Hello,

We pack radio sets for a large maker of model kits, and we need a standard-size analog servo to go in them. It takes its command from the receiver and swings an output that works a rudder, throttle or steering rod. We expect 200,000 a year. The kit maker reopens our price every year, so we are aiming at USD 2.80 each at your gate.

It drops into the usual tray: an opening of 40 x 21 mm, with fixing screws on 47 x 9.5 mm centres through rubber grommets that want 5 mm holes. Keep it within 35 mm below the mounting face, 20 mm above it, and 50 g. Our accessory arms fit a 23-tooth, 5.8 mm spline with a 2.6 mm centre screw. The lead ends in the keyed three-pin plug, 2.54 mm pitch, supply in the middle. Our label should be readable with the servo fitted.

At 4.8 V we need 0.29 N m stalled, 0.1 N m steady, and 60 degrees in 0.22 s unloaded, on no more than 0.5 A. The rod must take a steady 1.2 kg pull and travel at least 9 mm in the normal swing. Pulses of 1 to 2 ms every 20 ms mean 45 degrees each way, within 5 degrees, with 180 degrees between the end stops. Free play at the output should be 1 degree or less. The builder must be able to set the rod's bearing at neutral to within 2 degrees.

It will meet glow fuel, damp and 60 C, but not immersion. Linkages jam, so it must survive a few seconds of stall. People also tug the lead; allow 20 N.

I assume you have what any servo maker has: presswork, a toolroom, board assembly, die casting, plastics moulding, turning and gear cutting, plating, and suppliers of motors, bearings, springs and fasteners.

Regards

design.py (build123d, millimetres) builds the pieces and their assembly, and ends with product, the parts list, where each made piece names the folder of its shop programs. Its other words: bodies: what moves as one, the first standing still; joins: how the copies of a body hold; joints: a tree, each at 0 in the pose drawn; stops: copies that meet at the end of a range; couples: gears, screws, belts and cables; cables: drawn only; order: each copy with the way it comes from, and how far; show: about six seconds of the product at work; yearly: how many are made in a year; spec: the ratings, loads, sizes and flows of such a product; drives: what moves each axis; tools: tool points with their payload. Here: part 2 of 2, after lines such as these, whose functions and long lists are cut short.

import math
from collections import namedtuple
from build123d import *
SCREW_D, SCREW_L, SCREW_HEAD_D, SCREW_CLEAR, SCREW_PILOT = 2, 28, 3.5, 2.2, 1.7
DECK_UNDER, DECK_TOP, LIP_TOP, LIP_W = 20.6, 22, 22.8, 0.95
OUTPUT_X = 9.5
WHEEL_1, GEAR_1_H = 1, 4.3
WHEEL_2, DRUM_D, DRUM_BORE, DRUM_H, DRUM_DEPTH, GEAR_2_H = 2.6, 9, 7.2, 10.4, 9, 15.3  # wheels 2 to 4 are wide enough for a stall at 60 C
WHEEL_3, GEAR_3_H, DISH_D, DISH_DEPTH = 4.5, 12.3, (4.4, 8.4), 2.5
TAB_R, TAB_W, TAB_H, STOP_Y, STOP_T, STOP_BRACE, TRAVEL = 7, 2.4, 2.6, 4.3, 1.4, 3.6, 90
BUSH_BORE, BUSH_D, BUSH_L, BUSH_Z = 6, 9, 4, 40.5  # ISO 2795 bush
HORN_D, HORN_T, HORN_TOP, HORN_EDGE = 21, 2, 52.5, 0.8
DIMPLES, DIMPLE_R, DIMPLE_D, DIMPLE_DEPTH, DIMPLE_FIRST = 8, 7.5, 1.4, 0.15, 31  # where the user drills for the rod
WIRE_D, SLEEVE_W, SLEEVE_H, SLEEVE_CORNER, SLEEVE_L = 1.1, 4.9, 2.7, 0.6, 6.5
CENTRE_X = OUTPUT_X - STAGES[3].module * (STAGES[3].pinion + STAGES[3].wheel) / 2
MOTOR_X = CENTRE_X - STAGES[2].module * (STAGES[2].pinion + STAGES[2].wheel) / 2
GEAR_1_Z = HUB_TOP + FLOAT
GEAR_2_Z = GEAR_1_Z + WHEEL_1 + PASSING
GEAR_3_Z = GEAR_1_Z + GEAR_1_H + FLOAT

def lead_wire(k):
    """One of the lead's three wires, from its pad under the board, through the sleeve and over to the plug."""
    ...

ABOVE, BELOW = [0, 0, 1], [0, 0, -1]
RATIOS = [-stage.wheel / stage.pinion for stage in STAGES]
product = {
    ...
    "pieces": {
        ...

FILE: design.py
        "Case screw": {"bought": f"thread-forming screw for plastics {SCREW_D} x {SCREW_L}, low pan head, cross recess", "material": "steel", "finish": "zinc steel", "grams": 0.6,
                       "threads": [{"male": True, "d": SCREW_D, "pitch": -0.6, "from": [0, 0, 10 - SCREW_L], "to": [0, 0, -SCREW_L]}]},
    },
    "bodies": {
        "case": ["Middle case-1"],
        "output": ["Output gear-1", "Horn-1", "Horn screw-1", "Potentiometer shaft-1"],
        "third gear": ["Third gear-1"],
        "second gear": ["Second gear-1"],
        "first gear": ["First gear-1"],
        "rotor": ["Motor shaft-1", "Motor pinion-1"],
    },
    "joins": [
        ["Motor pinion-1", "Motor shaft-1", "press"],
        ["Potentiometer shaft-1", "Output gear-1", "press"],  # pushed in by hand; the flats carry the turn
        ["Output bush-1", "Upper case-1", "press"],
        ["Motor can-1", "Amplifier board-1", "solder"],
        ["Potentiometer-1", "Amplifier board-1", "solder"],
        ["Potentiometer-1", "Middle case-1", "snap"],
        ["Centre pin-1", "Middle case-1", "press"],
        ["Outer pin-1", "Middle case-1", "press"],
        ["Nameplate-1", "Upper case-1", "glue"],
        ["Insulating pad-1", "Bottom cover-1", "glue"],  # both pads are self-adhesive
        ["Board pad-1", "Insulating pad-1", "glue"],
    ],
    "joints": [
        {"name": "output", "type": "hinge", "on": "case", "moves": "output", "at": [OUTPUT_X, 0, BUSH_Z + BUSH_L / 2], "axis": ABOVE, "range": [-TRAVEL, TRAVEL]},
        {"name": "third gear", "type": "hinge", "on": "case", "moves": "third gear", "at": [CENTRE_X, 0, GEAR_3_Z + GEAR_3_H / 2], "axis": ABOVE},
        {"name": "second gear", "type": "hinge", "on": "case", "moves": "second gear", "at": [MOTOR_X, 0, GEAR_2_Z + DRUM_H], "axis": ABOVE},
        {"name": "first gear", "type": "hinge", "on": "case", "moves": "first gear", "at": [CENTRE_X, 0, GEAR_1_Z + GEAR_1_H / 2], "axis": ABOVE},
        {"name": "rotor", "type": "hinge", "on": "case", "moves": "rotor", "at": [MOTOR_X, 0, DECK_UNDER], "axis": ABOVE},
    ],
    "stops": [{"joint": "output", "at": end, "between": ["Output gear-1", "Upper case-1"]} for end in (-TRAVEL, TRAVEL)],
    "couples": [
        {"follows": "third gear", "drive": "output", "ratio": RATIOS[3], "between": ["Third gear-1", "Output gear-1"]},
        {"follows": "second gear", "drive": "third gear", "ratio": RATIOS[2], "between": ["Second gear-1", "Third gear-1"]},
        {"follows": "first gear", "drive": "second gear", "ratio": RATIOS[1], "between": ["First gear-1", "Second gear-1"]},
        {"follows": "rotor", "drive": "first gear", "ratio": RATIOS[0], "between": ["Motor pinion-1", "First gear-1"]},
    ],
    # Stalled, 2.1 mN m x 202 x 0.68 (four greased stages at 0.91) is 0.29 N m; 9300 rpm / 202 is 60 degrees in 0.22 s.
    "drives": [{"joint": "output", "by": ["Motor can-1", "Motor shaft-1"], "rated": 0.1, "peak": 0.29, "speed": 270, "brake": False}],
    # The payload is the steady pull of a control rod, once the user has drilled a dimple for it; nothing rides on the horn
    "tools": [{"on": "Horn-1", "at": [OUTPUT_X + DIMPLE_R * math.cos(math.radians(DIMPLE_FIRST)), DIMPLE_R * math.sin(math.radians(DIMPLE_FIRST)), HORN_TOP], "payload_kg": 1.2}],
    # Rail +4V8: from the receiver, 4.8 V, 0.5 A stalled, by the lead's middle wire to J1.2; back by J1.3. The command pulse comes by J1.1.
    # Rail VREG: from the regulator of U1 (M51660L), 2.45 V, 0.5 mA, for the potentiometer, the pulse stretcher and the motor's level at rest.
    # Motor: MOSFET bridge Q1 to Q4 (4 A each; their body diodes take the flyback), switched by U1, 0.5 A; its three tags are soldered into the board at M1.
    # Potentiometer: its three legs are soldered into the board at RV1. Commands of 1, 1.5 and 2 ms balance at -45, 0 and 45 degrees.
    # No brake and no stop button: the bridge opens when the pulses stop.
    "cables": [{"d": WIRE_D, "finish": "black rubber", "through": lead_wire(k)} for k in (-1, 0, 1)],
    "order": [
        {"put": ["Middle case-1"]},
        {"put": ["First gear-1"], "path": [[0, 0, 0.6], [0, -20, 0]]},  # one arm holds it by its pinion while the other presses the pin through it
        {"put": ["Centre pin-1", "Outer pin-1"], "from": ABOVE, "travel": 10},
        {"group": "motor", "steps": [{"put": ["Motor can-1", "Motor shaft-1"]}, {"put": ["Motor pinion-1"], "from": ABOVE, "travel": 5}]},
        # Motor and potentiometer are soldered in a jig that sets their faces level, at the deck's height over the ledges.
        # The lead comes soldered to the board, with sleeve and plug on it
        {"group": "drive", "steps": [{"put": ["Amplifier board-1"]}, {"put": ["@motor"], "from": ABOVE, "travel": 5},
                                     {"put": ["Potentiometer-1", "Potentiometer shaft-1"], "from": ABOVE, "travel": 5}]},
        {"put": ["@drive"], "from": BELOW, "travel": 32},  # ribs and hooks hold it from here on
        {"put": ["Lead sleeve-1"], "from": BELOW, "travel": 10},
        {"put": ["Motor screw-1", "Motor screw-2"], "from": ABOVE, "travel": 12},
        {"put": ["Second gear-1"], "from": ABOVE, "travel": 21},
        {"put": ["Output gear-1"], "from": ABOVE, "travel": 15},
        {"put": ["Third gear-1"], "from": ABOVE, "travel": 28},
        {"group": "lid", "steps": [{"put": ["Upper case-1"]}, {"put": ["Output bush-1"], "from": BELOW, "travel": 26}]},
        {"put": ["@lid"], "from": ABOVE, "travel": 58},
        {"group": "base", "steps": [{"put": ["Bottom cover-1"]}, {"put": ["Insulating pad-1"], "from": ABOVE, "travel": 5},
                                    {"put": ["Board pad-1"], "from": ABOVE, "travel": 8}]},
        {"put": ["@base"], "from": BELOW, "travel": 60},
        {"put": [f"Case screw-{n}" for n in (1, 2, 3, 4)], "from": BELOW, "travel": 85},
        {"put": ["Nameplate-1"], "from": ABOVE, "travel": 70},
        {"put": ["Horn-1"], "from": ABOVE, "travel": 70},  # 23 teeth against 8 dimples set the rod's neutral in steps of 2 degrees
        {"put": ["Horn screw-1"], "from": ABOVE, "travel": 86},
        {"put": ["Plug-1", "Plug contact-1", "Plug contact-2", "Plug contact-3"], "from": [0, 1, 0], "travel": 20},
    ],
    "show": [{"move": {"output": 45}, "seconds": 0.8}, {"move": {"output": -45}, "seconds": 1}, {"move": {"output": 85}, "seconds": 1.4},
             {"move": {"output": -85}, "seconds": 1.8}, {"move": {"output": 0}, "seconds": 1}],
    "spec": {"grams": 46, "volts": 4.8, "watts": 2.4,
             "loads": [{"joint": "output", "newton_metres": 0.29}],
             "work": [{"drive": "rotor", "by": "motor", "out": "output", "travel": 2 * TRAVEL, "newtons": 290, "rated": 2.1}]},
}
